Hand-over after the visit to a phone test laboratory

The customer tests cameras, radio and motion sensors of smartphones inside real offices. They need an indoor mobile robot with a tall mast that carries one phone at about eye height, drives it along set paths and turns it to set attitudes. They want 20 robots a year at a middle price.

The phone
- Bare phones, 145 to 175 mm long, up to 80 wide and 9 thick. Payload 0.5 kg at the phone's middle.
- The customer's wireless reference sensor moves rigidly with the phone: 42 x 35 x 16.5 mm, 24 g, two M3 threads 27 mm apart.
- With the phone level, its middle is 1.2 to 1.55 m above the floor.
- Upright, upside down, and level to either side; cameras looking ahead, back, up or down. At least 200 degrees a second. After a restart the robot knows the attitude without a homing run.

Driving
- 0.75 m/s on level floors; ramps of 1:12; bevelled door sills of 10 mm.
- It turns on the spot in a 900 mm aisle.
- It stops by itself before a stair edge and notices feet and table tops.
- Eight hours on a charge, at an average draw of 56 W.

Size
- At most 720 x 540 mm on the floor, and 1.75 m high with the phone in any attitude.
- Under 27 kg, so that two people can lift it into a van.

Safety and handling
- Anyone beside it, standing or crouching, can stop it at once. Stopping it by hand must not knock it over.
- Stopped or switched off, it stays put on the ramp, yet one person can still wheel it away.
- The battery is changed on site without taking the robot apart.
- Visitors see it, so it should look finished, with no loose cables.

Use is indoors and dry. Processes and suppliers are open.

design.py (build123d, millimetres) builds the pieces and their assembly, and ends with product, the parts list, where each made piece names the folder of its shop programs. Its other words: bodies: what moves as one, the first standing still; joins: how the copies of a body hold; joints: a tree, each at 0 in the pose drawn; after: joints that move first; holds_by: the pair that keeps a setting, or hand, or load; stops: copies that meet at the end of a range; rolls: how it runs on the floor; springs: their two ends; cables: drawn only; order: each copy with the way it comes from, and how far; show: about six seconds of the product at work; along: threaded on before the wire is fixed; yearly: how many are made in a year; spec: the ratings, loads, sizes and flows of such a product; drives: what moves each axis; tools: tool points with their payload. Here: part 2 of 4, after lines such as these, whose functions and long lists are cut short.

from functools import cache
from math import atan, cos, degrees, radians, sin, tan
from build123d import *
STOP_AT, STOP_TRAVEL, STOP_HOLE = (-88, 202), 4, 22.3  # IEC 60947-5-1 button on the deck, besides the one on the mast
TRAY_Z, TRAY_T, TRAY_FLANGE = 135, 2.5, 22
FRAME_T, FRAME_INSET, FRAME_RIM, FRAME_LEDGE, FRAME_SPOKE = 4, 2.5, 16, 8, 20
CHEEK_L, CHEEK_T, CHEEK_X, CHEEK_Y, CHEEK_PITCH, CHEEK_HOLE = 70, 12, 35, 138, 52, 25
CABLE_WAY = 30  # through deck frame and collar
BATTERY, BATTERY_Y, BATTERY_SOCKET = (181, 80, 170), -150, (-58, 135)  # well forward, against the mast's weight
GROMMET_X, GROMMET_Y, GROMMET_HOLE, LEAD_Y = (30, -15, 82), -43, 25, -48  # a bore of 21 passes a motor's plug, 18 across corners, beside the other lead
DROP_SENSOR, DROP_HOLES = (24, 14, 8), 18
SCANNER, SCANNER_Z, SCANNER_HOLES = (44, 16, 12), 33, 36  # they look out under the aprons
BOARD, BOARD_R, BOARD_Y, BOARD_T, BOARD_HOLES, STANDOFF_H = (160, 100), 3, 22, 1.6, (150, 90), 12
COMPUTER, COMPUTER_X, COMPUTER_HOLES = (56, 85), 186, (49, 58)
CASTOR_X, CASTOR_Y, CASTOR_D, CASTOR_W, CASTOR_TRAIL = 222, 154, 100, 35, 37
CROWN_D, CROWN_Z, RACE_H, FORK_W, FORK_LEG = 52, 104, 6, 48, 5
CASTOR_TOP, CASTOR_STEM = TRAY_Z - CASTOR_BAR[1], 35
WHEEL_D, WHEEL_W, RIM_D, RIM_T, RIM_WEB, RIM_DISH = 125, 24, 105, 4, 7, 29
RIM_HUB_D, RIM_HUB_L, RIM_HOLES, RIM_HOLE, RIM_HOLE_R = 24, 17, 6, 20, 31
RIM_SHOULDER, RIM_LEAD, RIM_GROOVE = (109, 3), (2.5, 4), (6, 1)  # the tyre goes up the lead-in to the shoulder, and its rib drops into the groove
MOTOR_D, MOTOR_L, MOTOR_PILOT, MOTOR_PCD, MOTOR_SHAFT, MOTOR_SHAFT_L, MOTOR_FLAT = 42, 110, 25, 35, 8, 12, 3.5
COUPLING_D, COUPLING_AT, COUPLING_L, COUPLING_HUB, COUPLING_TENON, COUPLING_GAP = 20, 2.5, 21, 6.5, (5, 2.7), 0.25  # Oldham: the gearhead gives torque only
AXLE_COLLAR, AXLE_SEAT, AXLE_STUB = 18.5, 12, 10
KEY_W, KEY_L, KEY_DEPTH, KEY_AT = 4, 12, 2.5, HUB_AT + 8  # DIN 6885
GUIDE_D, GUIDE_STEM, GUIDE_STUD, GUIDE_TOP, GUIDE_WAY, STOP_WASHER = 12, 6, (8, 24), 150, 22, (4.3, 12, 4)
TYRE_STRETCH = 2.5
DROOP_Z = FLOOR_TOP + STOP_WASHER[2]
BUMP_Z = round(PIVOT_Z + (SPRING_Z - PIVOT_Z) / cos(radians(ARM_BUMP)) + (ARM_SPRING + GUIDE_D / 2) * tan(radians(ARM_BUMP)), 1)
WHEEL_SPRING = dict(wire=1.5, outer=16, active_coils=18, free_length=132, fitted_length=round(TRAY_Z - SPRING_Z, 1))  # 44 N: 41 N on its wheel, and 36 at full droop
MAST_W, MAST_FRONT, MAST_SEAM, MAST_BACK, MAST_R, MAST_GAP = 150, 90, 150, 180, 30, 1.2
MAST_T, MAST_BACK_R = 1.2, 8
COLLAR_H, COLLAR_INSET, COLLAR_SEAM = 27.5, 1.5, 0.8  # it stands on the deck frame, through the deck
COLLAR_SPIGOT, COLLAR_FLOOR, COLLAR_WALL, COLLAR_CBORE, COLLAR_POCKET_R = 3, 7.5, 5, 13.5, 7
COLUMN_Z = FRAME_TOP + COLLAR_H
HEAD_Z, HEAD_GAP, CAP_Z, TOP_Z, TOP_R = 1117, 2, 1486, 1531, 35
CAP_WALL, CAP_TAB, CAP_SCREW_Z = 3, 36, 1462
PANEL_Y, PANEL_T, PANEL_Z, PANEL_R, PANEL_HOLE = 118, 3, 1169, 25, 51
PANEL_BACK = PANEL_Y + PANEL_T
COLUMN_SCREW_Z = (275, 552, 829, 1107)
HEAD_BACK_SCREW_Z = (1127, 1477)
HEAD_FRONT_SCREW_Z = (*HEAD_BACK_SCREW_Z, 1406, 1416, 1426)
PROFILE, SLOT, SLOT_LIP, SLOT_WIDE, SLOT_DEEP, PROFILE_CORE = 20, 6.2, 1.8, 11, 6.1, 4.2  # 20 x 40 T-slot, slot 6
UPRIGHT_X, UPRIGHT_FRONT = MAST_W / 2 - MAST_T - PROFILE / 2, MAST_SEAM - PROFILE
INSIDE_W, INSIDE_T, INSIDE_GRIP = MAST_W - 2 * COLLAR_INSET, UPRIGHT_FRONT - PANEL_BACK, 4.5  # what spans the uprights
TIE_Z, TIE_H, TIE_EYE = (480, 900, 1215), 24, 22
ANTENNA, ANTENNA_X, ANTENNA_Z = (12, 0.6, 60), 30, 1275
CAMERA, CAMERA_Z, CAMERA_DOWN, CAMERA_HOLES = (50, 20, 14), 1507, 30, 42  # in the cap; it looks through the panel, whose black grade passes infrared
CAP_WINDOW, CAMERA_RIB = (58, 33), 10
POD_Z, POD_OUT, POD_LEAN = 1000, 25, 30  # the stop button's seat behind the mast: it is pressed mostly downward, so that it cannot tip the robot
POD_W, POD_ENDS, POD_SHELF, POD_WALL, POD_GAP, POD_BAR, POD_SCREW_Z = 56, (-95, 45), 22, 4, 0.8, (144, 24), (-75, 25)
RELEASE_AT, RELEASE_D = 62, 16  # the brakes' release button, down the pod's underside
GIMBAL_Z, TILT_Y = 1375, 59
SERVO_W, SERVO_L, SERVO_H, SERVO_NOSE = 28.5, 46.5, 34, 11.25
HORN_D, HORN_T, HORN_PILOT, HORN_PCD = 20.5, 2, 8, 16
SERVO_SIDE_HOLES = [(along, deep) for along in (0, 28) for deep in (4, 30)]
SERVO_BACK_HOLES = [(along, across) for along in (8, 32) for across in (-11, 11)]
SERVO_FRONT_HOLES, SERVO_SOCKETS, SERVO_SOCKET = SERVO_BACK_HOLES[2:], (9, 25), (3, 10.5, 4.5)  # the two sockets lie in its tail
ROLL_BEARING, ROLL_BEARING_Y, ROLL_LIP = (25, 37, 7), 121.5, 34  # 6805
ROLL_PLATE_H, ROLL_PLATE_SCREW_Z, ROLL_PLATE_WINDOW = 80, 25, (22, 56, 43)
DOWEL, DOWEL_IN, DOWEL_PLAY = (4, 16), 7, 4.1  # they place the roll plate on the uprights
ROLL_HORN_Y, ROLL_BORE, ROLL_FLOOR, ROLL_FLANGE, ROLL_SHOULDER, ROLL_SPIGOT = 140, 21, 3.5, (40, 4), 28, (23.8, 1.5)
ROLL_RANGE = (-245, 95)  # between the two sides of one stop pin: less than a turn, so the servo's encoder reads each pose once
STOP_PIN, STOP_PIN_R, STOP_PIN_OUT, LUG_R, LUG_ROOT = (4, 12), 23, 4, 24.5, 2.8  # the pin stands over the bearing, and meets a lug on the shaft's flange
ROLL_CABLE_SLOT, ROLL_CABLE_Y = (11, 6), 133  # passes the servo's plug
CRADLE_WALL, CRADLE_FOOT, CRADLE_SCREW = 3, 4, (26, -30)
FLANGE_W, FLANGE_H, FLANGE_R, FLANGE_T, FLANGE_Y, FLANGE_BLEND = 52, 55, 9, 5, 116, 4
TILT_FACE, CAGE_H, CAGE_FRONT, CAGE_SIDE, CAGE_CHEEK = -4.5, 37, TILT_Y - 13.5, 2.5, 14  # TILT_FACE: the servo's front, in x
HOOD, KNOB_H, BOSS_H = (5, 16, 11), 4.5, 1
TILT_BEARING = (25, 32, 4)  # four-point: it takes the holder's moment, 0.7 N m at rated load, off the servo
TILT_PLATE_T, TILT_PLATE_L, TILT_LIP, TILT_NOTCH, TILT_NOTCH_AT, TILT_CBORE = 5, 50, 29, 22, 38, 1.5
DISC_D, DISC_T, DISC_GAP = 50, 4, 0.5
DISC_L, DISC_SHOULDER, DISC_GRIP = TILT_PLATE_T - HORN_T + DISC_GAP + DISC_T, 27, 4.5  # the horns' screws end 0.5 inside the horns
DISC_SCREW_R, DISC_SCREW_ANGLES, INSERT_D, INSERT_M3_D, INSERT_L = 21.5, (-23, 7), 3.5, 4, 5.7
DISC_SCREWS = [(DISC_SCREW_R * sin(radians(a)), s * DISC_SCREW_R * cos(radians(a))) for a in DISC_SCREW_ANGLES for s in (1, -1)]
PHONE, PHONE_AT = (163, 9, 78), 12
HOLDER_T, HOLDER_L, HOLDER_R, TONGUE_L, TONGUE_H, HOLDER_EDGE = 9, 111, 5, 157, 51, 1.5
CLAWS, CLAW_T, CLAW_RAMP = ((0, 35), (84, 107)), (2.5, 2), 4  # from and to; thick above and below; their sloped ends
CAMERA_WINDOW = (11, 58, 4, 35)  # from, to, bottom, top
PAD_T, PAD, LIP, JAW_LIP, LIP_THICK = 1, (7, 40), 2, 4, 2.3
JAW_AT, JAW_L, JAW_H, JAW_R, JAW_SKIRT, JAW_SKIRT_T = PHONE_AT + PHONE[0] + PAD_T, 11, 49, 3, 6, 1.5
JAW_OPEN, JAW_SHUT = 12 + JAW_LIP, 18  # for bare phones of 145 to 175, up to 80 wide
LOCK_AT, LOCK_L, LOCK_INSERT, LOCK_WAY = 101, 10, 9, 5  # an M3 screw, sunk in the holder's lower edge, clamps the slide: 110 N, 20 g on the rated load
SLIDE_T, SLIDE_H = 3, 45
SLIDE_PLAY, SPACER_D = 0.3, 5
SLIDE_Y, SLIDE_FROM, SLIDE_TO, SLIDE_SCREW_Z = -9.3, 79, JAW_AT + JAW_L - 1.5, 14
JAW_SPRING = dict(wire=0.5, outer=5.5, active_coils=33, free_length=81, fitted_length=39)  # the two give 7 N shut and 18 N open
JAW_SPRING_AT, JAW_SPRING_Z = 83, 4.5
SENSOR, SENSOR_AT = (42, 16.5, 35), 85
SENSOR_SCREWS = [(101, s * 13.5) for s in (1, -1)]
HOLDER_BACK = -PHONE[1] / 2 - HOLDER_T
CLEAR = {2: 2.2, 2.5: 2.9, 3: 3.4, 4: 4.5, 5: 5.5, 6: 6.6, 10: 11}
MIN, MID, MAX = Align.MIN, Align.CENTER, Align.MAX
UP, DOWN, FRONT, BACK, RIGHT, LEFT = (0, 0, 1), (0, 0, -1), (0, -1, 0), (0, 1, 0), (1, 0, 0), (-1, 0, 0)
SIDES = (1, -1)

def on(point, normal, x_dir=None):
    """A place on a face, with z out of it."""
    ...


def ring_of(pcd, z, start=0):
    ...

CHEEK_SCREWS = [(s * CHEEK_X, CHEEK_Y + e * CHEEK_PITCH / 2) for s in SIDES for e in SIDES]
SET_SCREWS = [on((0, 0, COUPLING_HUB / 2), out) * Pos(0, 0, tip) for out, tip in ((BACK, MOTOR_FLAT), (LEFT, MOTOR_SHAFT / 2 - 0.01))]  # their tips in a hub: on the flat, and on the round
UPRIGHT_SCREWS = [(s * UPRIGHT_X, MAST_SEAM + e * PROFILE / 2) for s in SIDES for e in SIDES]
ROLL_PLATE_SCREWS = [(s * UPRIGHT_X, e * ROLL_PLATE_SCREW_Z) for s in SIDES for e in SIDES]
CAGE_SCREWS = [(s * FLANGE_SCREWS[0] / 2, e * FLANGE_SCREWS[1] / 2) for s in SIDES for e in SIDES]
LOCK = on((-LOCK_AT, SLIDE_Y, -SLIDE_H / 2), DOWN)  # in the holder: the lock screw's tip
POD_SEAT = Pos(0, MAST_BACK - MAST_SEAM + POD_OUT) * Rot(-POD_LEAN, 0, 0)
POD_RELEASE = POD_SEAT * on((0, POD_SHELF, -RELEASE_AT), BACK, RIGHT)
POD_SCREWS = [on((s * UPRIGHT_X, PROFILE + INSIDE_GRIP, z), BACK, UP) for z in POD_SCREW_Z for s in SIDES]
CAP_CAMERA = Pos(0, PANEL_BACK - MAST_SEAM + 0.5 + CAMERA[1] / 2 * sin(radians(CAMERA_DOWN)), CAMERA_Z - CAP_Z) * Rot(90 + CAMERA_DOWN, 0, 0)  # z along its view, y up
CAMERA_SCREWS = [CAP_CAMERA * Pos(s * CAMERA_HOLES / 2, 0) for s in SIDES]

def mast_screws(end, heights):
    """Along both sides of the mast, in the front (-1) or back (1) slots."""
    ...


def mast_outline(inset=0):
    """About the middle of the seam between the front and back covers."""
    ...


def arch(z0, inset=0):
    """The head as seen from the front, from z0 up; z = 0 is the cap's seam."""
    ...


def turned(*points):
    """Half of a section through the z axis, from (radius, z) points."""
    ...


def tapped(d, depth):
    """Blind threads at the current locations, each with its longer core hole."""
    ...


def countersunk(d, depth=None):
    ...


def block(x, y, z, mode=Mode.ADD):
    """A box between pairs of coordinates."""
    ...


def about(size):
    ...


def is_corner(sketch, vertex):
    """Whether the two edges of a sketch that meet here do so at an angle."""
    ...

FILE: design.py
RIM_STOP, RIM_MIDDLE, KEY_TOP = WHEEL_W - RIM_DISH, WHEEL_W / 2 - RIM_DISH, AXLE_SEAT / 2 + 1.8


def make_wheel_rim():
    """Dished, so that the tread stands between the bearings; z = 0 bears on the spacer"""
    rim, hub, bore, shoulder, (wide, deep) = RIM_D / 2, RIM_HUB_D / 2, AXLE_SEAT / 2, RIM_SHOULDER[0] / 2, RIM_GROOVE
    with BuildPart() as part:
        revolve(turned((bore, 0.3), (bore + 0.3, 0), (rim - RIM_T, 0), (rim - RIM_T, -RIM_DISH), (rim - RIM_LEAD[0], -RIM_DISH), (rim, RIM_LEAD[1] - RIM_DISH),
                       (rim, RIM_MIDDLE - wide / 2), (rim - deep, RIM_MIDDLE - wide / 2), (rim - deep, RIM_MIDDLE + wide / 2), (rim, RIM_MIDDLE + wide / 2),
                       (rim, RIM_STOP), (shoulder, RIM_STOP), (shoulder, RIM_STOP + RIM_SHOULDER[1]), (rim - RIM_T, RIM_WEB), (hub, RIM_WEB),
                       (hub, RIM_HUB_L - 0.5), (hub - 0.5, RIM_HUB_L), (bore, RIM_HUB_L)), Axis.Z)
        with PolarLocations(RIM_HOLE_R, RIM_HOLES):
            Hole(RIM_HOLE / 2)
        block((0, KEY_TOP), about(KEY_W), (0, RIM_HUB_L), Mode.SUBTRACT)
    return part.part


GUIDE_L, GUIDE_STEM_L, GUIDE_THREAD, GUIDE_RELIEF = GUIDE_TOP - DROOP_Z, BUMP_Z - DROOP_Z, (4, 11), (6, 2.5)
GUIDE_BODY_END = GUIDE_L - GUIDE_STUD[1]
GUIDE_PIN, GUIDE_PIN_D = on((GUIDE_D / 2, 0, GUIDE_STEM_L + 10), RIGHT), 3


def make_spring_guide():
    """Stands on the belly's floor. Its shoulder is the bump stop, and the nut on its stud sets the spring"""
    body, stem, stud, neck = GUIDE_D / 2, GUIDE_STEM / 2, GUIDE_STUD[0] / 2, GUIDE_RELIEF[0] / 2
    with BuildPart() as part:
        revolve(turned((0, 0), (stem - 0.3, 0), (stem, 0.3), (stem, GUIDE_STEM_L), (body, GUIDE_STEM_L), (body, GUIDE_BODY_END - 1), (body - 1, GUIDE_BODY_END), (neck, GUIDE_BODY_END),
                       (neck, GUIDE_BODY_END + GUIDE_RELIEF[1]), (stud, GUIDE_BODY_END + GUIDE_RELIEF[1]), (stud, GUIDE_L - 1), (stud - 1, GUIDE_L), (0, GUIDE_L)), Axis.Z)
        with Locations(on((0, 0, 0), DOWN)):
            tapped(*GUIDE_THREAD)
        with Locations(GUIDE_PIN):  # a pin holds it while screw and nut are turned
            Hole(GUIDE_PIN_D / 2)
    return part.part


def coil(wire, outer, fitted_length, **_):
    return ring(outer - 2 * wire, outer, fitted_length)


def make_wheel_spring():
    return coil(**WHEEL_SPRING)


def make_jaw_spring():
    return coil(**JAW_SPRING)


# ---------------------------------------------------------------- mast: y = 0 is the seam between its front and back covers
COLLAR_TOP, COLLAR_SEAT = COLLAR_H + COLLAR_SPIGOT, UPRIGHT_X - PROFILE / 2 - 0.2
COLLAR_SCREWS = [(x, y - MAST_SEAM) for x, y in CHEEK_SCREWS]
COLLAR_FEET = [(x, y - MAST_SEAM) for x, y in UPRIGHT_SCREWS]
COLLAR_SEAMS = [(s * (MAST_W / 2 - MAST_R - COLLAR_SEAM), MAST_FRONT - MAST_SEAM + COLLAR_INSET) for s in SIDES]


def collar_pocket():
    wall, pad = COLLAR_INSET + COLLAR_WALL, COLLAR_SEAT - COLLAR_WALL
    half = [(MAST_W / 2 - wall, MAST_FRONT - MAST_SEAM + wall), (MAST_W / 2 - wall, -PROFILE - COLLAR_WALL), (pad, -PROFILE - COLLAR_WALL), (pad, MAST_BACK - MAST_SEAM - wall)]
    with BuildSketch() as pocket:
        Polygon(*half, *((-x, y) for x, y in half[::-1]), align=None)
        fillet(pocket.vertices().group_by(Axis.Y)[0], 20)
        fillet([v for v in pocket.vertices() if is_corner(pocket.sketch, v)], COLLAR_POCKET_R)
    return pocket.sketch


def collar_seats():
    with BuildSketch() as seats:
        with Locations([(s * (COLLAR_SEAT + PROFILE), 0) for s in SIDES]):
            Rectangle(2 * PROFILE, 2 * PROFILE + 4)
        fillet(seats.vertices(), 3)
    return seats.sketch


def make_collar():
    with BuildPart() as part:
        extrude(mast_outline(COLLAR_INSET), COLLAR_TOP)
        extrude(Pos(0, 0, COLLAR_FLOOR) * collar_pocket(), COLLAR_TOP, dir=UP, mode=Mode.SUBTRACT)
        extrude(Pos(0, 0, COLLAR_H) * collar_seats(), COLLAR_SPIGOT, dir=UP, mode=Mode.SUBTRACT)
        with Locations(COLLAR_SCREWS):
            Hole(CLEAR[6] / 2)
        with Locations((0, CHEEK_Y - MAST_SEAM)):
            Hole(CABLE_WAY / 2)
        with Locations([on((x, y, 0), DOWN) for x, y in COLLAR_FEET]):
            CounterBoreHole(CLEAR[5] / 2, 10 / 2, COLLAR_CBORE)
        with BuildSketch():  # the seams where its face meets its corners
            with Locations(COLLAR_SEAMS):
                RegularPolygon(COLLAR_SEAM / 2, 4)
        extrude(amount=COLLAR_TOP, mode=Mode.SUBTRACT)
    return part.part


def upright_section():
    """20 x 40 T-slot profile, slot 6"""
    lip, wide = SLOT / 2, SLOT_WIDE / 2
    flank = [(lip, 1), (lip, -SLOT_LIP), (wide, -SLOT_LIP), (wide, -3.4), (wide + 3.4 - SLOT_DEEP, -SLOT_DEEP)]
    slots = [*(Pos(s * PROFILE / 2, e * PROFILE / 2) * Rot(0, 0, -90 * s) for s in SIDES for e in SIDES), Pos(0, PROFILE), Pos(0, -PROFILE) * Rot(0, 0, 180)]
    void = [(8.5, 3), (6.1, 3), (2.6, 6.5)]
    with BuildSketch() as section:
        RectangleRounded(PROFILE, 2 * PROFILE, 1.5)
        with Locations(slots):
            Polygon(*flank[::-1], *((-x, y) for x, y in flank), align=None, mode=Mode.SUBTRACT)
        half = [*void, *((-x, y) for x, y in void[::-1])]
        Polygon(*half, *((-x, -y) for x, y in half), align=None, mode=Mode.SUBTRACT)
        with GridLocations(0, PROFILE, 1, 2):
            Circle(PROFILE_CORE / 2, mode=Mode.SUBTRACT)
    return section.sketch


UPRIGHT_L, UPRIGHT_THREAD = CAP_Z - COLUMN_Z, 14
UPRIGHT_DOWEL = on((0, -PROFILE, GIMBAL_Z - COLUMN_Z), FRONT)


def make_upright():
    with BuildPart() as part:
        extrude(upright_section(), UPRIGHT_L)
        with GridLocations(0, PROFILE, 1, 2):
            Hole(5 / 2, UPRIGHT_THREAD)
        with Locations(UPRIGHT_DOWEL):  # into the core, for the roll plate's dowel
            Hole(DOWEL_PLAY / 2, PROFILE / 2)
    return part.part


def mast_cover(end, z0, z1, heights):
    """The front (-1) or back (1) half of the mast's skin."""
    with BuildPart() as part:
        with BuildSketch():
            add(mast_outline())
            add(mast_outline(MAST_T), mode=Mode.SUBTRACT)
            with Locations((0, end * (MAST_GAP + MAST_W) / 2)):
                Rectangle(2 * MAST_W, MAST_W, mode=Mode.INTERSECT)
        extrude(amount=z1 - z0)
        with Locations([Pos(0, -MAST_SEAM, -z0) * place for place in mast_screws(end, heights)]):
            Hole(CLEAR[4] / 2, 2 * MAST_T)
    return part.part


COLUMN_TOP, HEAD_BOTTOM = HEAD_Z - HEAD_GAP / 2, HEAD_Z + HEAD_GAP / 2


def make_column_front():
    return mast_cover(-1, COLUMN_Z, COLUMN_TOP, COLUMN_SCREW_Z)


def pod_outline(grow=0):
    """Where the pod passes the mast's back; z = 0 is the stop button's seat."""
    with BuildSketch(Plane.XZ) as outline:
        with Locations((0, POD_ENDS[0] - grow)):
            RectangleRounded(POD_W + 2 * grow, POD_ENDS[1] - POD_ENDS[0] + 2 * grow, POD_WALL + grow, align=(MID, MIN))
    return outline.sketch


def make_column_back():
    with BuildPart() as part:
        add(mast_cover(1, COLUMN_Z, COLUMN_TOP, COLUMN_SCREW_Z))
        extrude(Pos(0, 0, POD_Z - COLUMN_Z) * pod_outline(POD_GAP), MAST_W, dir=BACK, mode=Mode.SUBTRACT)
    return part.part


def pod_wedge(inset=0):
    """The shelf and its underside, behind the uprights."""
    with BuildPart() as wedge:
        with Locations(POD_SEAT * Pos(0, POD_SHELF - inset, -inset)):
            Box(POD_W - 2 * inset, MAST_W, MAST_W, align=(MID, MAX, MAX))
        fillet(wedge.edges(), POD_WALL - inset / 2)
        block(about(MAST_W), (PROFILE, MAST_W), (POD_ENDS[0] + POD_WALL + inset, POD_ENDS[1]), Mode.INTERSECT)
    return wedge.part


def make_stop_pod():
    """Screwed to both uprights, and flush with the mast's back; it carries the stop button and the brakes' release"""
    back = MAST_BACK - MAST_SEAM
    with BuildPart() as part:
        extrude(Pos(0, PROFILE) * pod_outline(), back - PROFILE, dir=BACK)
        add(pod_wedge())
        for z in POD_SCREW_Z:
            heights = (z - POD_BAR[1] / 2, z + POD_BAR[1] / 2)
            block(about(POD_BAR[0]), (PROFILE, PROFILE + INSIDE_GRIP), heights)
            block(about(2 * UPRIGHT_X - PROFILE + 6), (PROFILE, back - MAST_T - 0.5), heights)
        add(pod_wedge(POD_WALL), mode=Mode.SUBTRACT)
        for places, d, depth in (([POD_SEAT], STOP_HOLE, POD_WALL), ([POD_RELEASE], RELEASE_D + 0.3, POD_WALL), (POD_SCREWS, CLEAR[4], INSIDE_GRIP)):
            with Locations(places):
                Hole(d / 2, depth + 0.5)
    return part.part


def panel_side(inset=0):
    """All that lies in front of and above the panel's back, seen from the side; z = 0 is its foot."""
    with BuildSketch(Plane.YZ) as side:
        with Locations((PANEL_BACK - MAST_SEAM - inset, inset)):
            Rectangle(MAST_W, TOP_Z - HEAD_Z, align=(MAX, MIN))
        fillet(side.vertices().group_by(Axis.Y)[0].sort_by(Axis.X)[-1], PANEL_R - inset)
    return side.sketch


def make_head_front():
    with BuildPart() as part:
        add(mast_cover(-1, HEAD_BOTTOM, CAP_Z, HEAD_FRONT_SCREW_Z))
        extrude(Pos(0, 0, PANEL_Z - HEAD_BOTTOM) * panel_side(), MAST_W, both=True, mode=Mode.SUBTRACT)
    return part.part


def make_head_back():
    return mast_cover(1, HEAD_BOTTOM, CAP_Z - MAST_GAP, HEAD_BACK_SCREW_Z)


def make_panel():
    with BuildPart() as room:
        extrude(panel_side(), MAST_W, both=True)
        extrude(mast_outline(), TOP_Z - PANEL_Z, mode=Mode.INTERSECT)
        extrude(Pos(0, 0, CAP_Z - PANEL_Z) * arch(PANEL_Z - CAP_Z - 1), MAST_W, mode=Mode.INTERSECT)
    back = Shell([face for face in room.faces() if face.normal_at().Y > 0.5 or face.normal_at().Z < -0.5])
    with BuildPart() as part:
        add(Solid.thicken(back, -PANEL_T))
        with Locations(on((0, PANEL_Y - MAST_SEAM, GIMBAL_Z - PANEL_Z), FRONT)):
            Hole(PANEL_HOLE / 2, 2 * PANEL_T)
    return part.part


def upright_bolt_holes(heights):
    with Locations([on((s * UPRIGHT_X, PANEL_BACK - MAST_SEAM, z), FRONT) for s in SIDES for z in heights]):
        CounterBoreHole(CLEAR[4] / 2, 8 / 2, INSIDE_T - INSIDE_GRIP, INSIDE_T)


def make_head_cap():
    front, back = PANEL_BACK - MAST_SEAM, MAST_BACK - MAST_SEAM
    with BuildPart() as part:
        extrude(Pos(0, back) * arch(0), back - front)
        fillet([e for e in part.edges().group_by(Axis.Y)[-1] if e.center().Z > 0], MAST_BACK_R)
        extrude(Pos(0, back - 2 * CAP_WALL) * arch(0, CAP_WALL), back - front - 3 * CAP_WALL, mode=Mode.SUBTRACT)
        for s in SIDES:  # tabs in front of the uprights
            block((s * INSIDE_W / 2, s * (UPRIGHT_X - PROFILE / 2)), (front, front + INSIDE_T), (-CAP_TAB, 10))
        upright_bolt_holes([CAP_SCREW_Z - CAP_Z])
        block(about(CAP_WINDOW[0]), (front, front + CAP_WALL), (0, CAP_WINDOW[1]), Mode.SUBTRACT)  # for the depth camera
        low, high = (tuple((CAP_CAMERA * Pos(0, e * CAMERA[1] / 2, -CAMERA[2])).position)[1:] for e in (-1, 1))
        roof = TOP_Z - CAP_Z - CAP_WALL + 1
        for s in SIDES:  # its two ribs
            with BuildSketch(Plane.YZ.offset(s * CAMERA_HOLES / 2)):
                Polygon(low, (low[0] + CAMERA[1], roof), (high[0], roof), high, align=None)
            extrude(amount=CAMERA_RIB / 2, both=True)
        with Locations([place * Pos(0, 0, -CAMERA[2]) for place in CAMERA_SCREWS]):
            Hole(INSERT_M3_D / 2, INSERT_L + 1.8)
    return part.part


def make_mast_tie():
    """Ties the uprights and leads the cables; the top one backs the panel"""
    front = PANEL_BACK - MAST_SEAM
    with BuildPart() as part:
        block(about(INSIDE_W), (front, front + INSIDE_T), about(TIE_H))
        block(about(2 * UPRIGHT_X - PROFILE), (front + CAP_WALL, front + INSIDE_T), about(TIE_H - 2 * CAP_WALL), Mode.SUBTRACT)
        with BuildSketch():
            with Locations((0, front + TIE_EYE)):
                RectangleRounded(TIE_EYE + 2 * CAP_WALL, 2 * TIE_EYE - 2, CAP_WALL)
            with Locations((0, front + INSIDE_T + TIE_EYE / 2 + 2)):
                Circle(TIE_EYE / 2, mode=Mode.SUBTRACT)
        extrude(amount=CAP_WALL, both=True)
        upright_bolt_holes([0])
    return part.part


# ---------------------------------------------------------------- gimbal
ROLL_SEAT, ROLL_SEAT_D = ROLL_BEARING_Y + ROLL_BEARING[2] - PANEL_BACK, ROLL_BEARING[1] - 0.02  # N7 round the 6805 bearing
CRADLE_SCREWS = [(s * CRADLE_SCREW[0], CRADLE_SCREW[1]) for s in SIDES]
ROLL_DOWELS, ROLL_STOP = [(s * UPRIGHT_X, 0) for s in SIDES], (0, STOP_PIN_R)


def roll_plate_outline():
    with BuildSketch() as outline:
        RectangleRounded(INSIDE_W, ROLL_PLATE_H, 5)
        with Locations([(s * ROLL_PLATE_WINDOW[2], 0) for s in SIDES]):
            SlotOverall(ROLL_PLATE_WINDOW[1], ROLL_PLATE_WINDOW[0], rotation=90, mode=Mode.SUBTRACT)
    return outline.sketch


def make_roll_plate():
    """z = 0 is its front, behind the panel"""
    with BuildPart() as part:
        extrude(roll_plate_outline(), -INSIDE_T)
        CounterBoreHole(ROLL_LIP / 2, ROLL_SEAT_D / 2, ROLL_SEAT)
        chamfer([e for e in part.edges().filter_by(GeomType.CIRCLE).group_by(Axis.Z)[-1] if e.is_closed], 0.4)
        with Locations(ROLL_PLATE_SCREWS):
            CounterBoreHole(CLEAR[4] / 2, 8 / 2, INSIDE_T - INSIDE_GRIP)
        with Locations(CRADLE_SCREWS):
            Hole(3 / 2)
        with Locations(ROLL_DOWELS):
            Hole(DOWEL[0] / 2)
        with Locations(ROLL_STOP):
            Hole(STOP_PIN[0] / 2)
    return part.part


ROLL_L, ROLL_JOURNAL = ROLL_HORN_Y - FLANGE_Y, ROLL_BEARING[0] + 0.01
ROLL_STEP, ROLL_PILOT = ROLL_HORN_Y - ROLL_BEARING_Y, HORN_PILOT + 0.06


LUG_W = round(2 * STOP_PIN_R * sin(radians(180 - (ROLL_RANGE[1] - ROLL_RANGE[0]) / 2)) - STOP_PIN[0], 1)


def roll_flange():
    """With the lug, which hangs opposite the stop pin in the middle of the range."""
    with BuildSketch() as outline:
        Circle(ROLL_FLANGE[0] / 2)
        Rectangle(LUG_R, LUG_W, rotation=sum(ROLL_RANGE) / 2, align=(MIN, MID))
        fillet([v for v in outline.vertices() if is_corner(outline.sketch, v) and Vector(v).length < LUG_R - 1], LUG_ROOT)
        fillet([v for v in outline.vertices() if is_corner(outline.sketch, v)], 0.5)
    return outline.sketch


def make_roll_shaft():
    """From the servo's horn forward; hollow for the tilt servo's cable"""
    seat, thick, (spigot, high) = ROLL_JOURNAL / 2, ROLL_FLANGE[1], ROLL_SPIGOT
    with BuildPart() as part:
        revolve(turned((0, 0), (seat - 0.5, 0), (seat, 0.5), (seat, ROLL_STEP), (ROLL_SHOULDER / 2, ROLL_STEP), (ROLL_SHOULDER / 2, ROLL_L),
                       (spigot / 2, ROLL_L), (spigot / 2, ROLL_L + high - 0.3), (spigot / 2 - 0.3, ROLL_L + high), (0, ROLL_L + high)), Axis.Z)
        extrude(Pos(0, 0, ROLL_L) * roll_flange(), thick, dir=DOWN)
        with Locations((0, 0, ROLL_L + high)):
            CounterBoreHole(ROLL_PILOT / 2, ROLL_BORE / 2, ROLL_L + high - ROLL_FLOOR)
        with Locations(ring_of(HORN_PCD, 0, 45)):
            Hole(CLEAR[2] / 2, ROLL_FLOOR)
        with Locations([(z, x, ROLL_L) for x, z in CAGE_SCREWS]):
            Hole(3 / 2, thick)
        with BuildSketch(Plane((0, 0, ROLL_HORN_Y - ROLL_CABLE_Y), BACK, LEFT)):
            SlotOverall(*ROLL_CABLE_SLOT)
        extrude(amount=ROLL_BORE, mode=Mode.SUBTRACT)
    return part.part


SERVO_TAIL, SERVO_ROOM = SERVO_L - SERVO_NOSE, SERVO_W + 0.6


def make_roll_cradle():
    """In the servo's own directions: x along it, z toward its horn"""
    plate, wide = ROLL_HORN_Y + HORN_T - UPRIGHT_FRONT, SERVO_ROOM + 2 * CRADLE_WALL
    x0, x1 = SERVO_TAIL - 12, SERVO_TAIL + CRADLE_WALL
    with BuildPart() as part:
        block((-6, x1), about(wide), (-SERVO_H, 0))
        block((x0, x1), about(wide), (0, plate))
        block((x0, x1), about(2 * CRADLE_SCREW[0] + 14), (plate - CRADLE_FOOT, plate))
        block((-6, SERVO_TAIL + 0.2), about(SERVO_ROOM), (-SERVO_H, 0), Mode.SUBTRACT)
        block((SERVO_TAIL, x1), about(SERVO_SOCKET[1] + 8), (-SERVO_SOCKETS[1] - 5, 5 - SERVO_SOCKETS[0]), Mode.SUBTRACT)  # for its two plugs
        with Locations([on((along, 0, -deep), BACK) for along, deep in SERVO_SIDE_HOLES]):
            Hole(CLEAR[2.5] / 2)
        with Locations([(-z, x, plate) for x, z in CRADLE_SCREWS]):
            Hole(CLEAR[3] / 2, CRADLE_FOOT)
    return part.part


CAGE_X = (TILT_FACE, TILT_FACE + SERVO_H + CAGE_SIDE)

def make_tilt_cage():
    """About the point where the roll and tilt axes meet."""
    base, front, side = FLANGE_Y - TILT_Y, CAGE_FRONT - TILT_Y, TILT_FACE + SERVO_H
    knob_x = TILT_FACE + SERVO_SIDE_HOLES[0][1]
    with BuildPart() as part:
        with BuildSketch(Plane.XZ.offset(-base)):
            RectangleRounded(FLANGE_W, FLANGE_H, FLANGE_R)
        extrude(amount=FLANGE_T)
        fillet(part.edges().group_by(Axis.Y)[0], 1.5)
        block(CAGE_X, (front, base - 0.5), about(CAGE_H))
        with BuildSketch(Plane.YZ.offset(TILT_FACE)):  # its walls blend into the flange
            with Locations((base - FLANGE_T, 0)):
                Rectangle(FLANGE_BLEND, CAGE_H + 2 * FLANGE_BLEND, align=(MAX, MID))
            with Locations([(base - FLANGE_T - FLANGE_BLEND, s * (CAGE_H / 2 + FLANGE_BLEND)) for s in SIDES]):
                Circle(FLANGE_BLEND, mode=Mode.SUBTRACT)
        extrude(amount=FLANGE_W / 2 - FLANGE_BLEND - TILT_FACE)
        block((TILT_FACE, side), (-SERVO_NOSE - 0.2, base - FLANGE_T), about(SERVO_ROOM), Mode.SUBTRACT)
        block((CAGE_X[0] + CAGE_CHEEK, side), (front, 0), about(SERVO_ROOM), Mode.SUBTRACT)
        with Locations(on((knob_x + 1.5, front, 0), FRONT)):
            Hole(4 / 2, 3)
        with Locations((knob_x + 0.5, 0, CAGE_H / 2)):
            Cylinder(3.5, KNOB_H, align=(MID, MID, MIN))
        with Locations((knob_x + 0.5, 0, -CAGE_H / 2)):
            Cylinder(3.5, BOSS_H, align=(MID, MID, MAX))
        with Locations((knob_x, 0, 0)):
            Hole(CLEAR[2.5] / 2)
        hood = base - FLANGE_T
        block((CAGE_X[1], CAGE_X[1] + HOOD[0]), (hood - HOOD[1], hood), about(HOOD[2]))  # room for the lead's slack
        block((side, CAGE_X[1] + HOOD[0] - 1.2), (hood - HOOD[1] + 1.2, hood - 1.2), about(HOOD[2] - 2.4), Mode.SUBTRACT)
        with Locations([on((CAGE_X[1], along, across), RIGHT) for along, across in SERVO_BACK_HOLES]):
            Hole(CLEAR[2.5] / 2, CAGE_SIDE)
        with Locations(on((0, base, 0), BACK)):
            CounterBoreHole(ROLL_BORE / 2, ROLL_SPIGOT[0] / 2 + 0.2, ROLL_SPIGOT[1] + 0.3, FLANGE_T)
        for x, z in CAGE_SCREWS:
            with Locations(on((x, base - FLANGE_T, z), FRONT)):
                Hole(CLEAR[3] / 2, FLANGE_T)
                Cone(0, 3.36, 3.36, align=(MID, MID, MAX), mode=Mode.SUBTRACT)
    return part.part


TILT_SEAT_D, DISC_JOURNAL, DISC_PILOT, DISC_RECESS = TILT_BEARING[1] - 0.02, TILT_BEARING[0] + 0.01, HORN_PILOT + 0.1, HORN_D + 0.5  # N7 and k5 at the bearing
TILT_BEARING_Z = TILT_PLATE_T - TILT_BEARING[2]


def tilt_plate_outline():
    with BuildSketch() as outline:
        Circle(CAGE_H / 2)
        Rectangle(TILT_PLATE_L, CAGE_H, align=(MIN, MID))
        with Locations((TILT_NOTCH_AT, 0)):  # the servo's plug is reached here
            RectangleRounded(TILT_PLATE_L, TILT_NOTCH, 5, align=(MIN, MID), mode=Mode.SUBTRACT)
        fillet(outline.vertices().group_by(Axis.X)[-1], 1.5)
    return outline.sketch


def make_tilt_plate():
    """Lies on the servo's front and the cage's walls, in the servo's own directions."""
    with BuildPart() as part:
        extrude(tilt_plate_outline(), TILT_PLATE_T)
        with Locations((0, 0, TILT_PLATE_T)):
            CounterBoreHole(TILT_LIP / 2, TILT_SEAT_D / 2, TILT_BEARING[2])
        chamfer([e for e in part.edges().group_by(Axis.Z)[-1] if e.is_closed], 0.3)
        with Locations([(x, y, TILT_PLATE_T) for x, y in SERVO_FRONT_HOLES]):
            CounterBoreHole(CLEAR[2.5] / 2, 5 / 2, TILT_CBORE)
    return part.part


DISC_NOSE, DISC_STEP, DISC_BACK = TILT_BEARING_Z - HORN_T, TILT_PLATE_T - HORN_T, DISC_L - DISC_T


def make_tilt_disc():
    """z = 0 lies on the servo's horn."""
    hub, rim, shoulder = DISC_JOURNAL / 2, DISC_D / 2, DISC_SHOULDER / 2
    with BuildPart() as part:
        revolve(turned((DISC_PILOT / 2, 0), (DISC_RECESS / 2, 0), (DISC_RECESS / 2, DISC_NOSE), (hub - 0.3, DISC_NOSE), (hub, DISC_NOSE + 0.3), (hub, DISC_STEP), (shoulder, DISC_STEP),
                       (shoulder, DISC_BACK), (rim - 0.3, DISC_BACK), (rim, DISC_BACK + 0.3), (rim, DISC_L), (DISC_PILOT / 2, DISC_L)), Axis.Z)
        with Locations(ring_of(HORN_PCD, DISC_L, 45)):
            CounterBoreHole(CLEAR[2] / 2, 4.3 / 2, DISC_L - DISC_GRIP)
        with Locations([on((y, z, DISC_BACK), DOWN) for y, z in DISC_SCREWS]):
            CounterBoreHole(CLEAR[2.5] / 2, 5 / 2, TILT_CBORE)
    return part.part


def leftward(a, b):
    return -a, -b


POCKET_Y, POCKET_H = PHONE[1] / 2 + 0.4, PHONE[2] + 2
CHANNEL = (SLIDE_Y - SLIDE_T / 2 - SLIDE_PLAY, SLIDE_Y + SLIDE_T / 2 + SLIDE_PLAY)


def claw(a, b, side, thick):
    """A rail along the phone's upper (1) or lower (-1) edge, with a lead-in and sloped ends."""
    rim, z0, z1 = POCKET_Y + LIP_THICK, side * POCKET_H / 2, side * (POCKET_H / 2 + thick)
    with BuildPart() as part:
        with BuildSketch(Plane.YZ.offset(-b)):
            with BuildLine():
                Polyline((HOLDER_BACK + 2, z0), (rim - 1.5, z0), (rim, z0 + side * 0.8), (rim, z1), (HOLDER_BACK + 5, z1), close=True)
            make_face()
        extrude(amount=b - a, dir=RIGHT)
        with BuildSketch(Plane.XZ):
            for end, ramp in [(-b, CLAW_RAMP)] + [(-a, -CLAW_RAMP)] * (a > 0):
                with BuildLine():
                    Polyline((end, z0 + side * 1.2), (end + ramp, z1), (end, z1), close=True)
                make_face()
        extrude(amount=2 * HOLDER_T, both=True, mode=Mode.SUBTRACT)
    return part.part


def make_holder():
    """From the tilt disc to the left, about the phone's middle line."""
    back, seat, rim = HOLDER_BACK, -PHONE[1] / 2, POCKET_Y + LIP_THICK
    top, wall = PHONE[2] / 2 + HOLDER_EDGE, PHONE_AT - PAD_T
    with BuildPart() as part:
        with BuildSketch(Plane.XZ.offset(-seat)) as plate:
            Rectangle(HOLDER_L, 2 * top, align=(MAX, MID))
            Rectangle(TONGUE_L, TONGUE_H, align=(MAX, MID))
            fillet([v for v in plate.vertices() if abs(v.X + HOLDER_L) < 0.01 and abs(v.Y) < top - 1], 7)
            fillet([v for v in plate.vertices() if v.X < -1 and is_corner(plate.sketch_local, v)], 2)
            with Locations((-CAMERA_WINDOW[0], CAMERA_WINDOW[2])):
                RectangleRounded(CAMERA_WINDOW[1] - CAMERA_WINDOW[0], CAMERA_WINDOW[3] - CAMERA_WINDOW[2], 5, align=(MAX, MIN), mode=Mode.SUBTRACT)
        extrude(amount=HOLDER_T)
        fillet(part.edges().group_by(Axis.Y)[0], 1.2)
        block(leftward(0, wall), (seat, rim), about(POCKET_H))
        block(leftward(0, PHONE_AT + LIP), (POCKET_Y, rim), about(TONGUE_H))
        add([*(claw(a, b, 1, CLAW_T[0]) for a, b in CLAWS), claw(0, CLAWS[1][1], -1, CLAW_T[1])])
        with BuildSketch(Plane.XZ):  # the two corners at the disc
            with Locations((0, (CLAW_T[0] - CLAW_T[1]) / 2)):
                RectangleRounded(2 * TONGUE_L, POCKET_H + sum(CLAW_T), HOLDER_R, align=(MAX, MID))
        extrude(amount=2 * HOLDER_T, both=True, mode=Mode.INTERSECT)
        with BuildSketch(Plane.XZ.offset(-back)):  # the rib that places the sensor
            with Locations((-SENSOR_AT - SENSOR[0] / 2 - 0.3, 0)):
                RectangleRounded(8, SENSOR[2], 3, align=(MAX, MID))
        extrude(amount=4)
        block(leftward(SLIDE_FROM - JAW_SHUT, TONGUE_L), CHANNEL, about(SLIDE_H + 2 * SLIDE_PLAY), Mode.SUBTRACT)
        room = JAW_SPRING["outer"] / 2 + 0.2
        for s in SIDES:  # each spring goes in under the sensor, and on into a tunnel
            start, across = JAW_SPRING_AT - JAW_SHUT, (s * JAW_SPRING_Z - room, s * JAW_SPRING_Z + room)
            block(leftward(start, start + JAW_SPRING["fitted_length"] + 1), (back, SLIDE_Y), across, Mode.SUBTRACT)
            block(leftward(start, JAW_SPRING_AT + JAW_SPRING["fitted_length"]), (SLIDE_Y - room, SLIDE_Y + room), across, Mode.SUBTRACT)
        with Locations([on((-x, seat, z), BACK) for x, z in SENSOR_SCREWS]):
            countersunk(3, HOLDER_T)
        with Locations([on((-x, back, z), FRONT) for x, z in SENSOR_SCREWS]):  # spacers keep those screws from squeezing the channel
            Hole((SPACER_D + SLIDE_PLAY) / 2, CHANNEL[1] - back)
        with Locations([on((0, y, z), RIGHT) for y, z in DISC_SCREWS]):
            Hole(INSERT_D / 2, INSERT_L + 1.8)  # heat-set inserts
        for d, start in ((CLEAR[3], 0), (INSERT_M3_D, LOCK_INSERT - INSERT_L - 1), (LOCK_WAY, LOCK_INSERT)):  # for the lock screw, its insert and the key
            with Locations(LOCK * Pos(0, 0, start)):
                Cylinder(d / 2, POCKET_H / 2, align=(MID, MID, MIN), mode=Mode.SUBTRACT)
    return part.part


SLIDE_SCREWS = [(-JAW_AT - JAW_L / 2, s * SLIDE_SCREW_Z) for s in SIDES]


def make_jaw_slide():
    with BuildPart() as part:
        with BuildSketch():
            with Locations((-SLIDE_FROM, 0)):
                RectangleRounded(SLIDE_TO - SLIDE_FROM, SLIDE_H, 2, align=(MAX, MID))
            with Locations([(-JAW_SPRING_AT, s * JAW_SPRING_Z) for s in SIDES]):
                Rectangle(JAW_SPRING["fitted_length"] + JAW_SHUT, JAW_SPRING["outer"] + 0.4, align=(MAX, MID), mode=Mode.SUBTRACT)
            with Locations([((JAW_OPEN - JAW_SHUT) / 2 - x, z) for x, z in SENSOR_SCREWS]):  # the stop slots
                SlotOverall(JAW_OPEN + JAW_SHUT + SPACER_D, SPACER_D + 2 * SLIDE_PLAY, mode=Mode.SUBTRACT)
            with Locations(SLIDE_SCREWS):
                Circle(3 / 2, mode=Mode.SUBTRACT)
        extrude(amount=SLIDE_T)
    return part.part


JAW_SCREW_Y = SLIDE_Y + SLIDE_T / 2 + 5


def make_jaw():
    """In the holder's directions. Its skirt passes over the tongue; at any opening it turns 3 mm in front of the panel's foot."""
    rim, skirt = POCKET_Y + LIP_THICK, HOLDER_BACK - SLIDE_PLAY
    with BuildPart() as part:
        block(leftward(JAW_AT - JAW_SKIRT, JAW_AT + JAW_L), (skirt - JAW_SKIRT_T, rim), about(JAW_H))
        fillet(part.edges().filter_by(Axis.X), JAW_R)
        fillet(part.edges().group_by(Axis.X)[0], 1.5)
        block(leftward(JAW_AT - JAW_SKIRT, JAW_AT), (skirt, POCKET_Y), about(JAW_H), Mode.SUBTRACT)
        block(leftward(JAW_AT - JAW_SKIRT, JAW_AT - PAD_T - JAW_LIP), (0, rim), about(JAW_H), Mode.SUBTRACT)
        block(leftward(JAW_AT - JAW_SKIRT, SLIDE_TO), (CHANNEL[0], SLIDE_Y + SLIDE_T / 2), about(SLIDE_H + 2 * SLIDE_PLAY), Mode.SUBTRACT)
        with Locations([on((x, rim, z), BACK) for x, z in SLIDE_SCREWS]):
            CounterBoreHole(CLEAR[3] / 2, 6 / 2, rim - JAW_SCREW_Y, rim - skirt)
    return part.part


def make_grip_pad():
    with BuildPart() as part:
        with BuildSketch():
            RectangleRounded(*PAD, 1)
        extrude(amount=PAD_T)
    return part.part


# ---------------------------------------------------------------- bought units
def make_castor_stem():
    with BuildPart() as part:  # M10 stem and upper race
        revolve(turned((0, CROWN_Z + 3), (6, CROWN_Z + 3), (6, CASTOR_TOP - RACE_H), (CROWN_D / 2 - 2, CASTOR_TOP - RACE_H), (CROWN_D / 2 - 2, CASTOR_TOP), (5, CASTOR_TOP),
                       (5, CASTOR_TOP + CASTOR_STEM), (0, CASTOR_TOP + CASTOR_STEM)), Axis.Z)
    return part.part


def make_castor_fork():
    hub, hub_r, knee, knee_r = Vector(CASTOR_TRAIL, CASTOR_D / 2), 20, Vector(-3, 96), 22
    with BuildPart() as part:
        with BuildSketch(Plane.XZ):
            across = (hub - knee).normalized().rotate(Axis.Z, 90)
            with Locations(hub):
                Circle(hub_r)
            with Locations(knee):
                Circle(knee_r)
            Polygon(hub - across * hub_r, hub + across * hub_r, knee + across * knee_r, knee - across * knee_r, align=None)
        extrude(amount=FORK_W / 2, both=True)
        for side in part.faces().filter_by(Plane.XZ):
            chamfer(side.edges(), 2)
        block(about(2 * CASTOR_D), about(FORK_W - 2 * FORK_LEG), (0, CROWN_Z), Mode.SUBTRACT)
        split(bisect_by=Plane.XY.offset(CASTOR_TOP - RACE_H - 1), keep=Keep.BOTTOM)
        with Locations((0, 0, CROWN_Z)):
            Cylinder(CROWN_D / 2, CASTOR_TOP - RACE_H - CROWN_Z, align=(MID, MID, MIN))
        with Locations((0, 0, CASTOR_TOP)):
            Hole(6.05, CASTOR_TOP - CROWN_Z - 2.5)
        with Locations(on((hub.X, 0, hub.Y), BACK)):
            Cylinder(8 / 2, FORK_W)
        for s in SIDES:  # the axle's rivet heads, each with its hollow
            with Locations(on((hub.X, s * FORK_W / 2, hub.Y), (0, s, 0))):
                Cylinder(8, 2)
                Cone(3, 4.5, 2, mode=Mode.SUBTRACT)
    return part.part


def make_castor_wheel():
    r, w, hub = CASTOR_D / 2, CASTOR_W / 2, FORK_W / 2 - FORK_LEG - 0.3
    with BuildPart() as part:
        with BuildSketch(Plane.XZ):
            with BuildLine() as half:
                Line((4.05, 0), (4.05, hub))
                ThreePointArc((4.05, hub), (22, hub - 1.3), (r - 13, w - 4))  # thread guard
                Polyline((r - 13, w - 4), (r - 12, w - 1), (r - 8.5, w - 1), (r - 8, w - 2.5), (r - 7.5, w - 1), (r - 5, w - 1))
                ThreePointArc((r - 5, w - 1), (r - 1.8, w - 3), (r - 0.6, w - 7))
                ThreePointArc((r - 0.6, w - 7), (r - 0.15, (w - 7) / 2), (r, 0))
                mirror(half.line, Plane.XZ)
            make_face()
        revolve(axis=Axis.Z)
    return part.part


def make_tyre():
    bore, (wide, deep) = (RIM_D - TYRE_STRETCH) / 2, RIM_GROOVE
    rib = [(WHEEL_W + s * (wide - 0.4)) / 2 for s in SIDES]
    with BuildPart() as part:
        revolve(turned((bore, 0), (WHEEL_D / 2, 0), (WHEEL_D / 2, WHEEL_W), (bore, WHEEL_W), (bore, rib[0]), (bore - deep, rib[0] - 2), (bore - deep, rib[1]), (bore, rib[1])), Axis.Z)
        fillet([e for e in part.edges().filter_by(GeomType.CIRCLE) if e.radius > RIM_D / 2 + 1], 4)
    return part.part


def make_gearmotor():
    r = MOTOR_D / 2
    with BuildPart() as part:  # gearbox, motor, brake and encoder
        revolve(turned((0, -10), (MOTOR_SHAFT / 2 + 0.05, -10), (MOTOR_SHAFT / 2 + 0.05, 2), (MOTOR_PILOT / 2, 2), (MOTOR_PILOT / 2, 0), (r, 0), (r, -40), (r - 1.5, -40),
                       (r - 1.5, 28 - MOTOR_L), (r - 2, 28 - MOTOR_L), (r - 2, 12 - MOTOR_L), (r - 3, 12 - MOTOR_L), (r - 3, -MOTOR_L), (0, -MOTOR_L)), Axis.Z)
        block((-r - 3, 0), about(16), (3 - MOTOR_L, 11 - MOTOR_L))  # socket
        with Locations(ring_of(MOTOR_PCD, 0)):
            Hole(4 / 2, 8)
    return part.part


def make_gearmotor_shaft():
    with BuildPart() as part:
        r = MOTOR_SHAFT / 2 - 0.01
        revolve(turned((0, -10), (r, -10), (r, MOTOR_SHAFT_L - 0.5), (r - 0.5, MOTOR_SHAFT_L), (0, MOTOR_SHAFT_L)), Axis.Z)
        block(about(MOTOR_SHAFT), (MOTOR_FLAT, MOTOR_SHAFT), (COUPLING_AT + 0.5, MOTOR_SHAFT_L), Mode.SUBTRACT)
    return part.part


def make_coupling_hub():
    """z = 0 is its back"""
    wide, high = COUPLING_TENON
    with BuildPart() as part:
        Cylinder(COUPLING_D / 2, COUPLING_HUB + high, align=(MID, MID, MIN))
        for s in SIDES:
            block(about(COUPLING_D), (s * wide / 2, s * COUPLING_D), (COUPLING_HUB, COUPLING_HUB + high), Mode.SUBTRACT)
        Hole(MOTOR_SHAFT / 2)
        with Locations([place * Pos(0, 0, -1) for place in SET_SCREWS]):
            Cylinder(4 / 2, COUPLING_D / 2, align=(MID, MID, MIN), mode=Mode.SUBTRACT)
    return part.part


def make_coupling_disc():
    """About its middle: a slot for each hub's tenon, at right angles"""
    (wide, deep), half = COUPLING_TENON, COUPLING_L / 2 - COUPLING_HUB - COUPLING_GAP
    with BuildPart() as part:
        Cylinder(COUPLING_D / 2, 2 * half)
        Hole(MOTOR_SHAFT / 2 + 0.5)
        block(about(COUPLING_D), about(wide + 0.02), (-half, deep - half), Mode.SUBTRACT)
        block(about(wide + 0.02), about(COUPLING_D), (half - deep, half), Mode.SUBTRACT)
    return part.part


def make_key():
    with BuildPart() as part:
        with BuildSketch():
            SlotOverall(KEY_L, KEY_W)
        extrude(amount=KEY_W)
    return part.part


def make_servo():
    """z = 0 is its front, x runs along it from the horn."""
    with BuildPart() as part:
        with BuildSketch():
            with Locations((-SERVO_NOSE, 0)):
                RectangleRounded(SERVO_L, SERVO_W, 1, align=(MIN, MID))
        extrude(amount=-SERVO_H)
        Hole(5.05, 6)
        for deep in (SERVO_H - 7, SERVO_H - 19):  # seams of the case
            block((-SERVO_NOSE, 0.4 - SERVO_NOSE), about(SERVO_W), (-deep, -deep - 0.6), Mode.SUBTRACT)
        with Locations([on((-SERVO_NOSE, across, 3.5 - SERVO_H), (-1, 0, 0)) for across in (-8, 0, 8)]):
            Hole(1.5, 0.8)
        with Locations([on((along, s * SERVO_W / 2, -deep), (0, s, 0)) for s in SIDES for along, deep in SERVO_SIDE_HOLES]):
            Hole(2.5 / 2, 4)
        with Locations([(along, across, -SERVO_H) for along, across in SERVO_BACK_HOLES]):
            Hole(2.5 / 2, 4.5)
        with Locations(SERVO_FRONT_HOLES):
            Hole(2.5 / 2, 5)
        with Locations([(SERVO_TAIL, 0, -deep) for deep in SERVO_SOCKETS]):
            Box(*SERVO_SOCKET, align=(MAX, MID, MID), mode=Mode.SUBTRACT)
    return part.part


def make_servo_horn():
    with BuildPart() as part:
        revolve(turned((0, -6), (5, -6), (5, 0.1), (HORN_D / 2, 0.1), (HORN_D / 2, HORN_T), (HORN_PILOT / 2, HORN_T), (HORN_PILOT / 2, HORN_T + 2), (0, HORN_T + 2)), Axis.Z)
        with Locations(ring_of(HORN_PCD, 0, 45)):
            Hole(2 / 2)
    return part.part


def make_phone():
    """In the holder's directions."""
    back = -PHONE[1] / 2
    with BuildPart() as part:
        with BuildSketch(Plane.XZ):
            with Locations((-PHONE_AT, 0)):
                RectangleRounded(PHONE[0], PHONE[2], 4, align=(MAX, MID))
        extrude(amount=PHONE[1] / 2, both=True)
        fillet(part.edges().group_by(Axis.Y)[0] + part.edges().group_by(Axis.Y)[-1], 1)
        for x, z, d in ((49.5, 25, 12), (35.5, 25, 12), (22, 25, 11), (44, 12.5, 8), (30, 12.5, 8)):  # cameras
            with Locations(on((-x, back, z), FRONT)):
                Cylinder(d / 2, 2, align=(MID, MID, MIN))
                with Locations((0, 0, 2)):
                    Hole(d / 2 - 1.5, 0.6)
    return part.part


def make_reference_sensor():
    with BuildPart() as part:
        with BuildSketch():
            RectangleRounded(SENSOR[0], SENSOR[2], 3)
        extrude(amount=SENSOR[1] - 5)
        with BuildSketch():  # its lid steps in
            RectangleRounded(SENSOR[0] - 2, SENSOR[2] - 2, 2.5)
        extrude(amount=SENSOR[1])
        fillet(part.edges().group_by(Axis.Z)[-1], 1.5)
        with BuildSketch(Plane.XY.offset(SENSOR[1])):  # the field for its label
            RectangleRounded(31, 25, 1)
        extrude(amount=-0.8, mode=Mode.SUBTRACT)
        with BuildSketch(Plane.XY.offset(SENSOR[1] - 5)):  # the lid's seam
            Rectangle(2 * SENSOR[0], 2 * SENSOR[2])
            RectangleRounded(SENSOR[0] - 3.2, SENSOR[2] - 3.2, 2, mode=Mode.SUBTRACT)
        extrude(amount=0.8, mode=Mode.SUBTRACT)
        with Locations([(SENSOR_AT - x, z) for x, z in SENSOR_SCREWS]):
            Hole(3 / 2, 6.5)
    return part.part


def make_battery():
    with BuildPart() as part:
        Box(*BATTERY, align=(MID, MID, MIN))
        fillet(part.edges(), 3)
        with Locations((BATTERY_SOCKET[0], BATTERY[1] / 2, BATTERY_SOCKET[1])):
            Box(16, 6, 10, align=(MID, MIN, MID))
    return part.part


def make_computer():
    w, d = COMPUTER
    with BuildPart() as part:
        with BuildSketch():
            with Locations((0, -10)):
                RectangleRounded(w, d, 3)
            with GridLocations(*COMPUTER_HOLES, 2, 2):
                Circle(2.7 / 2, mode=Mode.SUBTRACT)
        extrude(amount=BOARD_T)
        for x in (-18, 0, 18):  # network and USB sockets
            block((x - 7.5, x + 7.5), (-d / 2 - 12, -d / 2 + 7), (BOARD_T, BOARD_T + 15))
        block((-w / 2 + 1, -w / 2 + 6), about(50), (BOARD_T, BOARD_T + 8.5))  # header
        block((w / 2 - 6, w / 2 + 1), (15, 24), (BOARD_T, BOARD_T + 4.5))  # USB-C
        block(about(22), about(22), (BOARD_T, BOARD_T + 8))  # heat sink
    return part.part


def make_drop_sensor():
    """z = 0 is its window"""
    w, h, deep = DROP_SENSOR
    with BuildPart() as part:
        with BuildSketch():
            RectangleRounded(w, h, 1.5)
        extrude(amount=-deep)
        with GridLocations(5, 0, 2, 1):
            Hole(3 / 2, 0.6)
        with Locations(on((0, h / 2, -deep / 2), BACK, RIGHT)):  # socket
            Box(7, 4.5, 2 * 2, mode=Mode.SUBTRACT)
        with Locations([(s * DROP_HOLES / 2, 0, -deep) for s in SIDES]):
            Hole(3 / 2, 5)
    return part.part


def make_scanner():
    w, h, deep = SCANNER
    with BuildPart() as part:
        with BuildSketch():
            RectangleRounded(w, h, 2)
        extrude(amount=deep)
        with Locations((0, 0, deep)):  # window
            Box(24, 9, 2 * 0.6, mode=Mode.SUBTRACT)
        with Locations((w / 2, 0, deep / 2)):  # socket
            Box(2 * 2, 8, 4.5, mode=Mode.SUBTRACT)
        with GridLocations(SCANNER_HOLES, 0, 2, 1):
            Hole(3.2 / 2)
    return part.part


def make_depth_camera():
    """z = 0 is its face"""
    w, h, deep = CAMERA
    with BuildPart() as part:
        with BuildSketch():
            RectangleRounded(w, h, 2)
            with GridLocations(CAMERA_HOLES, 0, 2, 1):
                Circle(3.2 / 2, mode=Mode.SUBTRACT)
        extrude(amount=-deep)
        with GridLocations(16, 0, 2, 1):  # lens and emitter
            Hole(9 / 2, 0.6)
        with Locations(on((0, -h / 2, -deep / 2), FRONT, RIGHT)):  # socket
            Box(9, 4.5, 2 * 2, mode=Mode.SUBTRACT)
    return part.part


def grommet_for(hole, grip):
    r = hole / 2
    with BuildPart() as part:
        revolve(turned((r - 2, -1.5), (r, -1.5), (r + 1, 0), (r, 0), (r, grip), (r + 2.5, grip), (r + 2.5, grip + 1.5), (r - 2, grip + 1.5)), Axis.Z)
    return part.part


def make_grommet():
    return grommet_for(GROMMET_HOLE, TRAY_T)


def make_mast_grommet():
    return grommet_for(CABLE_WAY, FRAME_T + COLLAR_FLOOR)


def make_slot_grommet():
    """As it sits in the roll shaft's wall, in the shaft's directions"""
    (long, wide), inside = ROLL_CABLE_SLOT, ROLL_BORE - 1
    with BuildPart() as part:
        for bore, outside, grow in ((inside, ROLL_BORE, 0.5), (ROLL_BORE, ROLL_JOURNAL, 0), (ROLL_JOURNAL, ROLL_JOURNAL + 2, 1)):
            with BuildPart():
                with BuildSketch(Plane((0, 0, ROLL_HORN_Y - ROLL_CABLE_Y), BACK, LEFT)):
                    SlotOverall(long + 2 * grow, wide + 2 * grow)
                    SlotOverall(long - 2, wide - 2, mode=Mode.SUBTRACT)
                extrude(amount=ROLL_BORE)
                add(ring(bore, outside, ROLL_L), mode=Mode.INTERSECT)
    return part.part


def make_antenna():
    with BuildPart() as part:
        Box(*ANTENNA, align=(MID, MIN, MID))
    return part.part


def make_stop_switch():
    with BuildPart() as part:  # z = 0 lies on its seat
        revolve(turned((0, -36), (10, -36), (10, -14), (11, -14), (11, 0), (15, 0), (15, 8), (7.05, 8), (7.05, -STOP_TRAVEL - 6), (0, -STOP_TRAVEL - 6)), Axis.Z)
    return part.part


def make_stop_mushroom():
    with BuildPart() as part:
        revolve(turned((0, -6), (7, -6), (7, 14), (20, 14), (20, 24), (0, 24)), Axis.Z)
        fillet(part.edges().group_by(Axis.Z)[-1], 5)
    return part.part


def make_release_button():
    r = RELEASE_D / 2
    with BuildPart() as part:  # z = 0 lies on its seat; its face is sunk in its bezel
        revolve(turned((0, -26), (r - 1, -26), (r - 1, -14), (r, -14), (r, 0), (r + 1.5, 0), (r + 1, 2), (r - 2, 2), (r - 2, 1.5), (0, 1.5)), Axis.Z)
    return part.part


def make_rocker():
    with BuildPart() as part:
        block(about(21), about(15), (0, 2))
        block(about(19), about(12.7), (-11, 0))
        block(about(7.8), about(4.8), (-17.1, -11))
        with BuildSketch(Plane.XZ):
            Polygon((-8.3, 2), (8.3, 2), (8.3, 5.1), (-8.3, 3.1), align=None)
        extrude(amount=5, both=True)
    return part.part


def make_jack():
    with BuildPart() as part:
        revolve(turned((0, -13), (3.25, -13), (3.25, -8), (4, -8), (4, 0), (5, 0), (5, 2), (2.8, 2), (2.8, -7), (0, -7)), Axis.Z)
    return part.part


def make_slot_nut():
    """z = 0 is the upright's face"""
    flank = [(2.9, -0.6), (2.9, -SLOT_LIP), (4.9, -SLOT_LIP), (4.9, -3.2), (3.3, -4.8)]
    with BuildPart() as part:
        with BuildSketch(Plane.YZ):
            Polygon(*flank[::-1], *((-y, z) for y, z in flank), align=None)
        extrude(amount=4, both=True)
        Hole(4 / 2)
    return part.part


# ---------------------------------------------------------------- standard parts
def ring(bore, outside, height):
    with BuildPart() as part:
        Cylinder(outside / 2, height, align=(MID, MID, MIN))
        Hole(bore / 2)
    return part.part


def screw(head, d, length, key, top):
    """head: (radius, z) points from the shank round to the top."""
    with BuildPart() as part:
        revolve(turned((0, -length), (0.38 * d, -length), (d / 2, 0.12 * d - length), *head, (0, top)), Axis.Z)
        with BuildSketch(Plane.XY.offset(top)):
            RegularPolygon(key / 2, 6, major_radius=False)
        extrude(amount=-0.35 * d, mode=Mode.SUBTRACT)
    return part.part


@cache
def cap_screw(d, length):
    r, key = {2: (1.9, 1.5), 2.5: (2.25, 2), 3: (2.75, 2.5), 4: (3.5, 3), 5: (4.25, 4), 6: (5, 5)}[d]
    return screw([(d / 2, 0), (r, 0), (r, 0.9 * d), (0.9 * r, d)], d, length, key, d)


@cache
def sunk_screw(d, length):
    return screw([(d / 2, -0.62 * d), (1.12 * d, 0)], d, length, {3: 2, 4: 2.5}[d], 0)


@cache
def set_screw(d, length):
    return screw([(d / 2, 0)], d, length, d / 2, 0)


@cache
def button_screw(d, length):
    r, k, key = {2.5: (2.35, 1.4, 1.5), 3: (2.85, 1.65, 2), 4: (3.8, 2.2, 2.5), 5: (4.75, 2.75, 3), 6: (5.25, 3.3, 4)}[d]
    with BuildPart() as part:
        with BuildSketch(Plane.XZ):
            with BuildLine():
                Polyline((0.4 * r, k), (0, k), (0, -length), (0.38 * d, -length), (d / 2, 0.12 * d - length), (d / 2, 0), (r, 0), (r, 0.15 * k))
                ThreePointArc((r, 0.15 * k), (0.9 * r, 0.4 * k), (0.4 * r, k))
            make_face()
        revolve(axis=Axis.Z)
        with BuildSketch(Plane.XY.offset(k)):
            RegularPolygon(key / 2, 6, major_radius=False)
        extrude(amount=-0.6 * k, mode=Mode.SUBTRACT)
    return part.part


@cache
def nut(d, flats, height, insert=0):
    with BuildPart() as part:
        with BuildSketch():
            RegularPolygon(flats / 2, 6, major_radius=False)
        extrude(amount=height)
        if insert:
            with Locations((0, 0, height)):
                Cone(0.47 * flats, 0.4 * flats, insert, align=(MID, MID, MIN))
        Hole(d / 2)
    return part.part


def clinch_nut(d, shank, body, height):
    with BuildPart() as part:
        revolve(turned((d / 2, -0.9), (shank / 2, -0.9), (shank / 2, 0), (body / 2, 0), (body / 2, height), (d / 2, height)), Axis.Z)
    return part.part


def heat_insert(d, outside):
    with BuildPart() as part:
        revolve(turned((d / 2, 0), (d / 2, -INSERT_L), (outside / 2, -INSERT_L), (outside / 2, 0)), Axis.Z)
    return part.part


def dowel_pin(d, length):
    with BuildPart() as part:
        Cylinder(d / 2, length, align=(MID, MID, MIN))
        chamfer(part.edges().filter_by(GeomType.CIRCLE), d / 10)
    return part.part


def bearing_rings(bore, outside, width):
    split = bore + 0.32 * (outside - bore)
    return ring(bore, split, width), ring(split + 0.5, outside, width)


def behind(place, depth):
    """On the far face of what a screw at this place passes through."""
    return place * Pos(0, 0, -depth) * Rot(180, 0, 0)
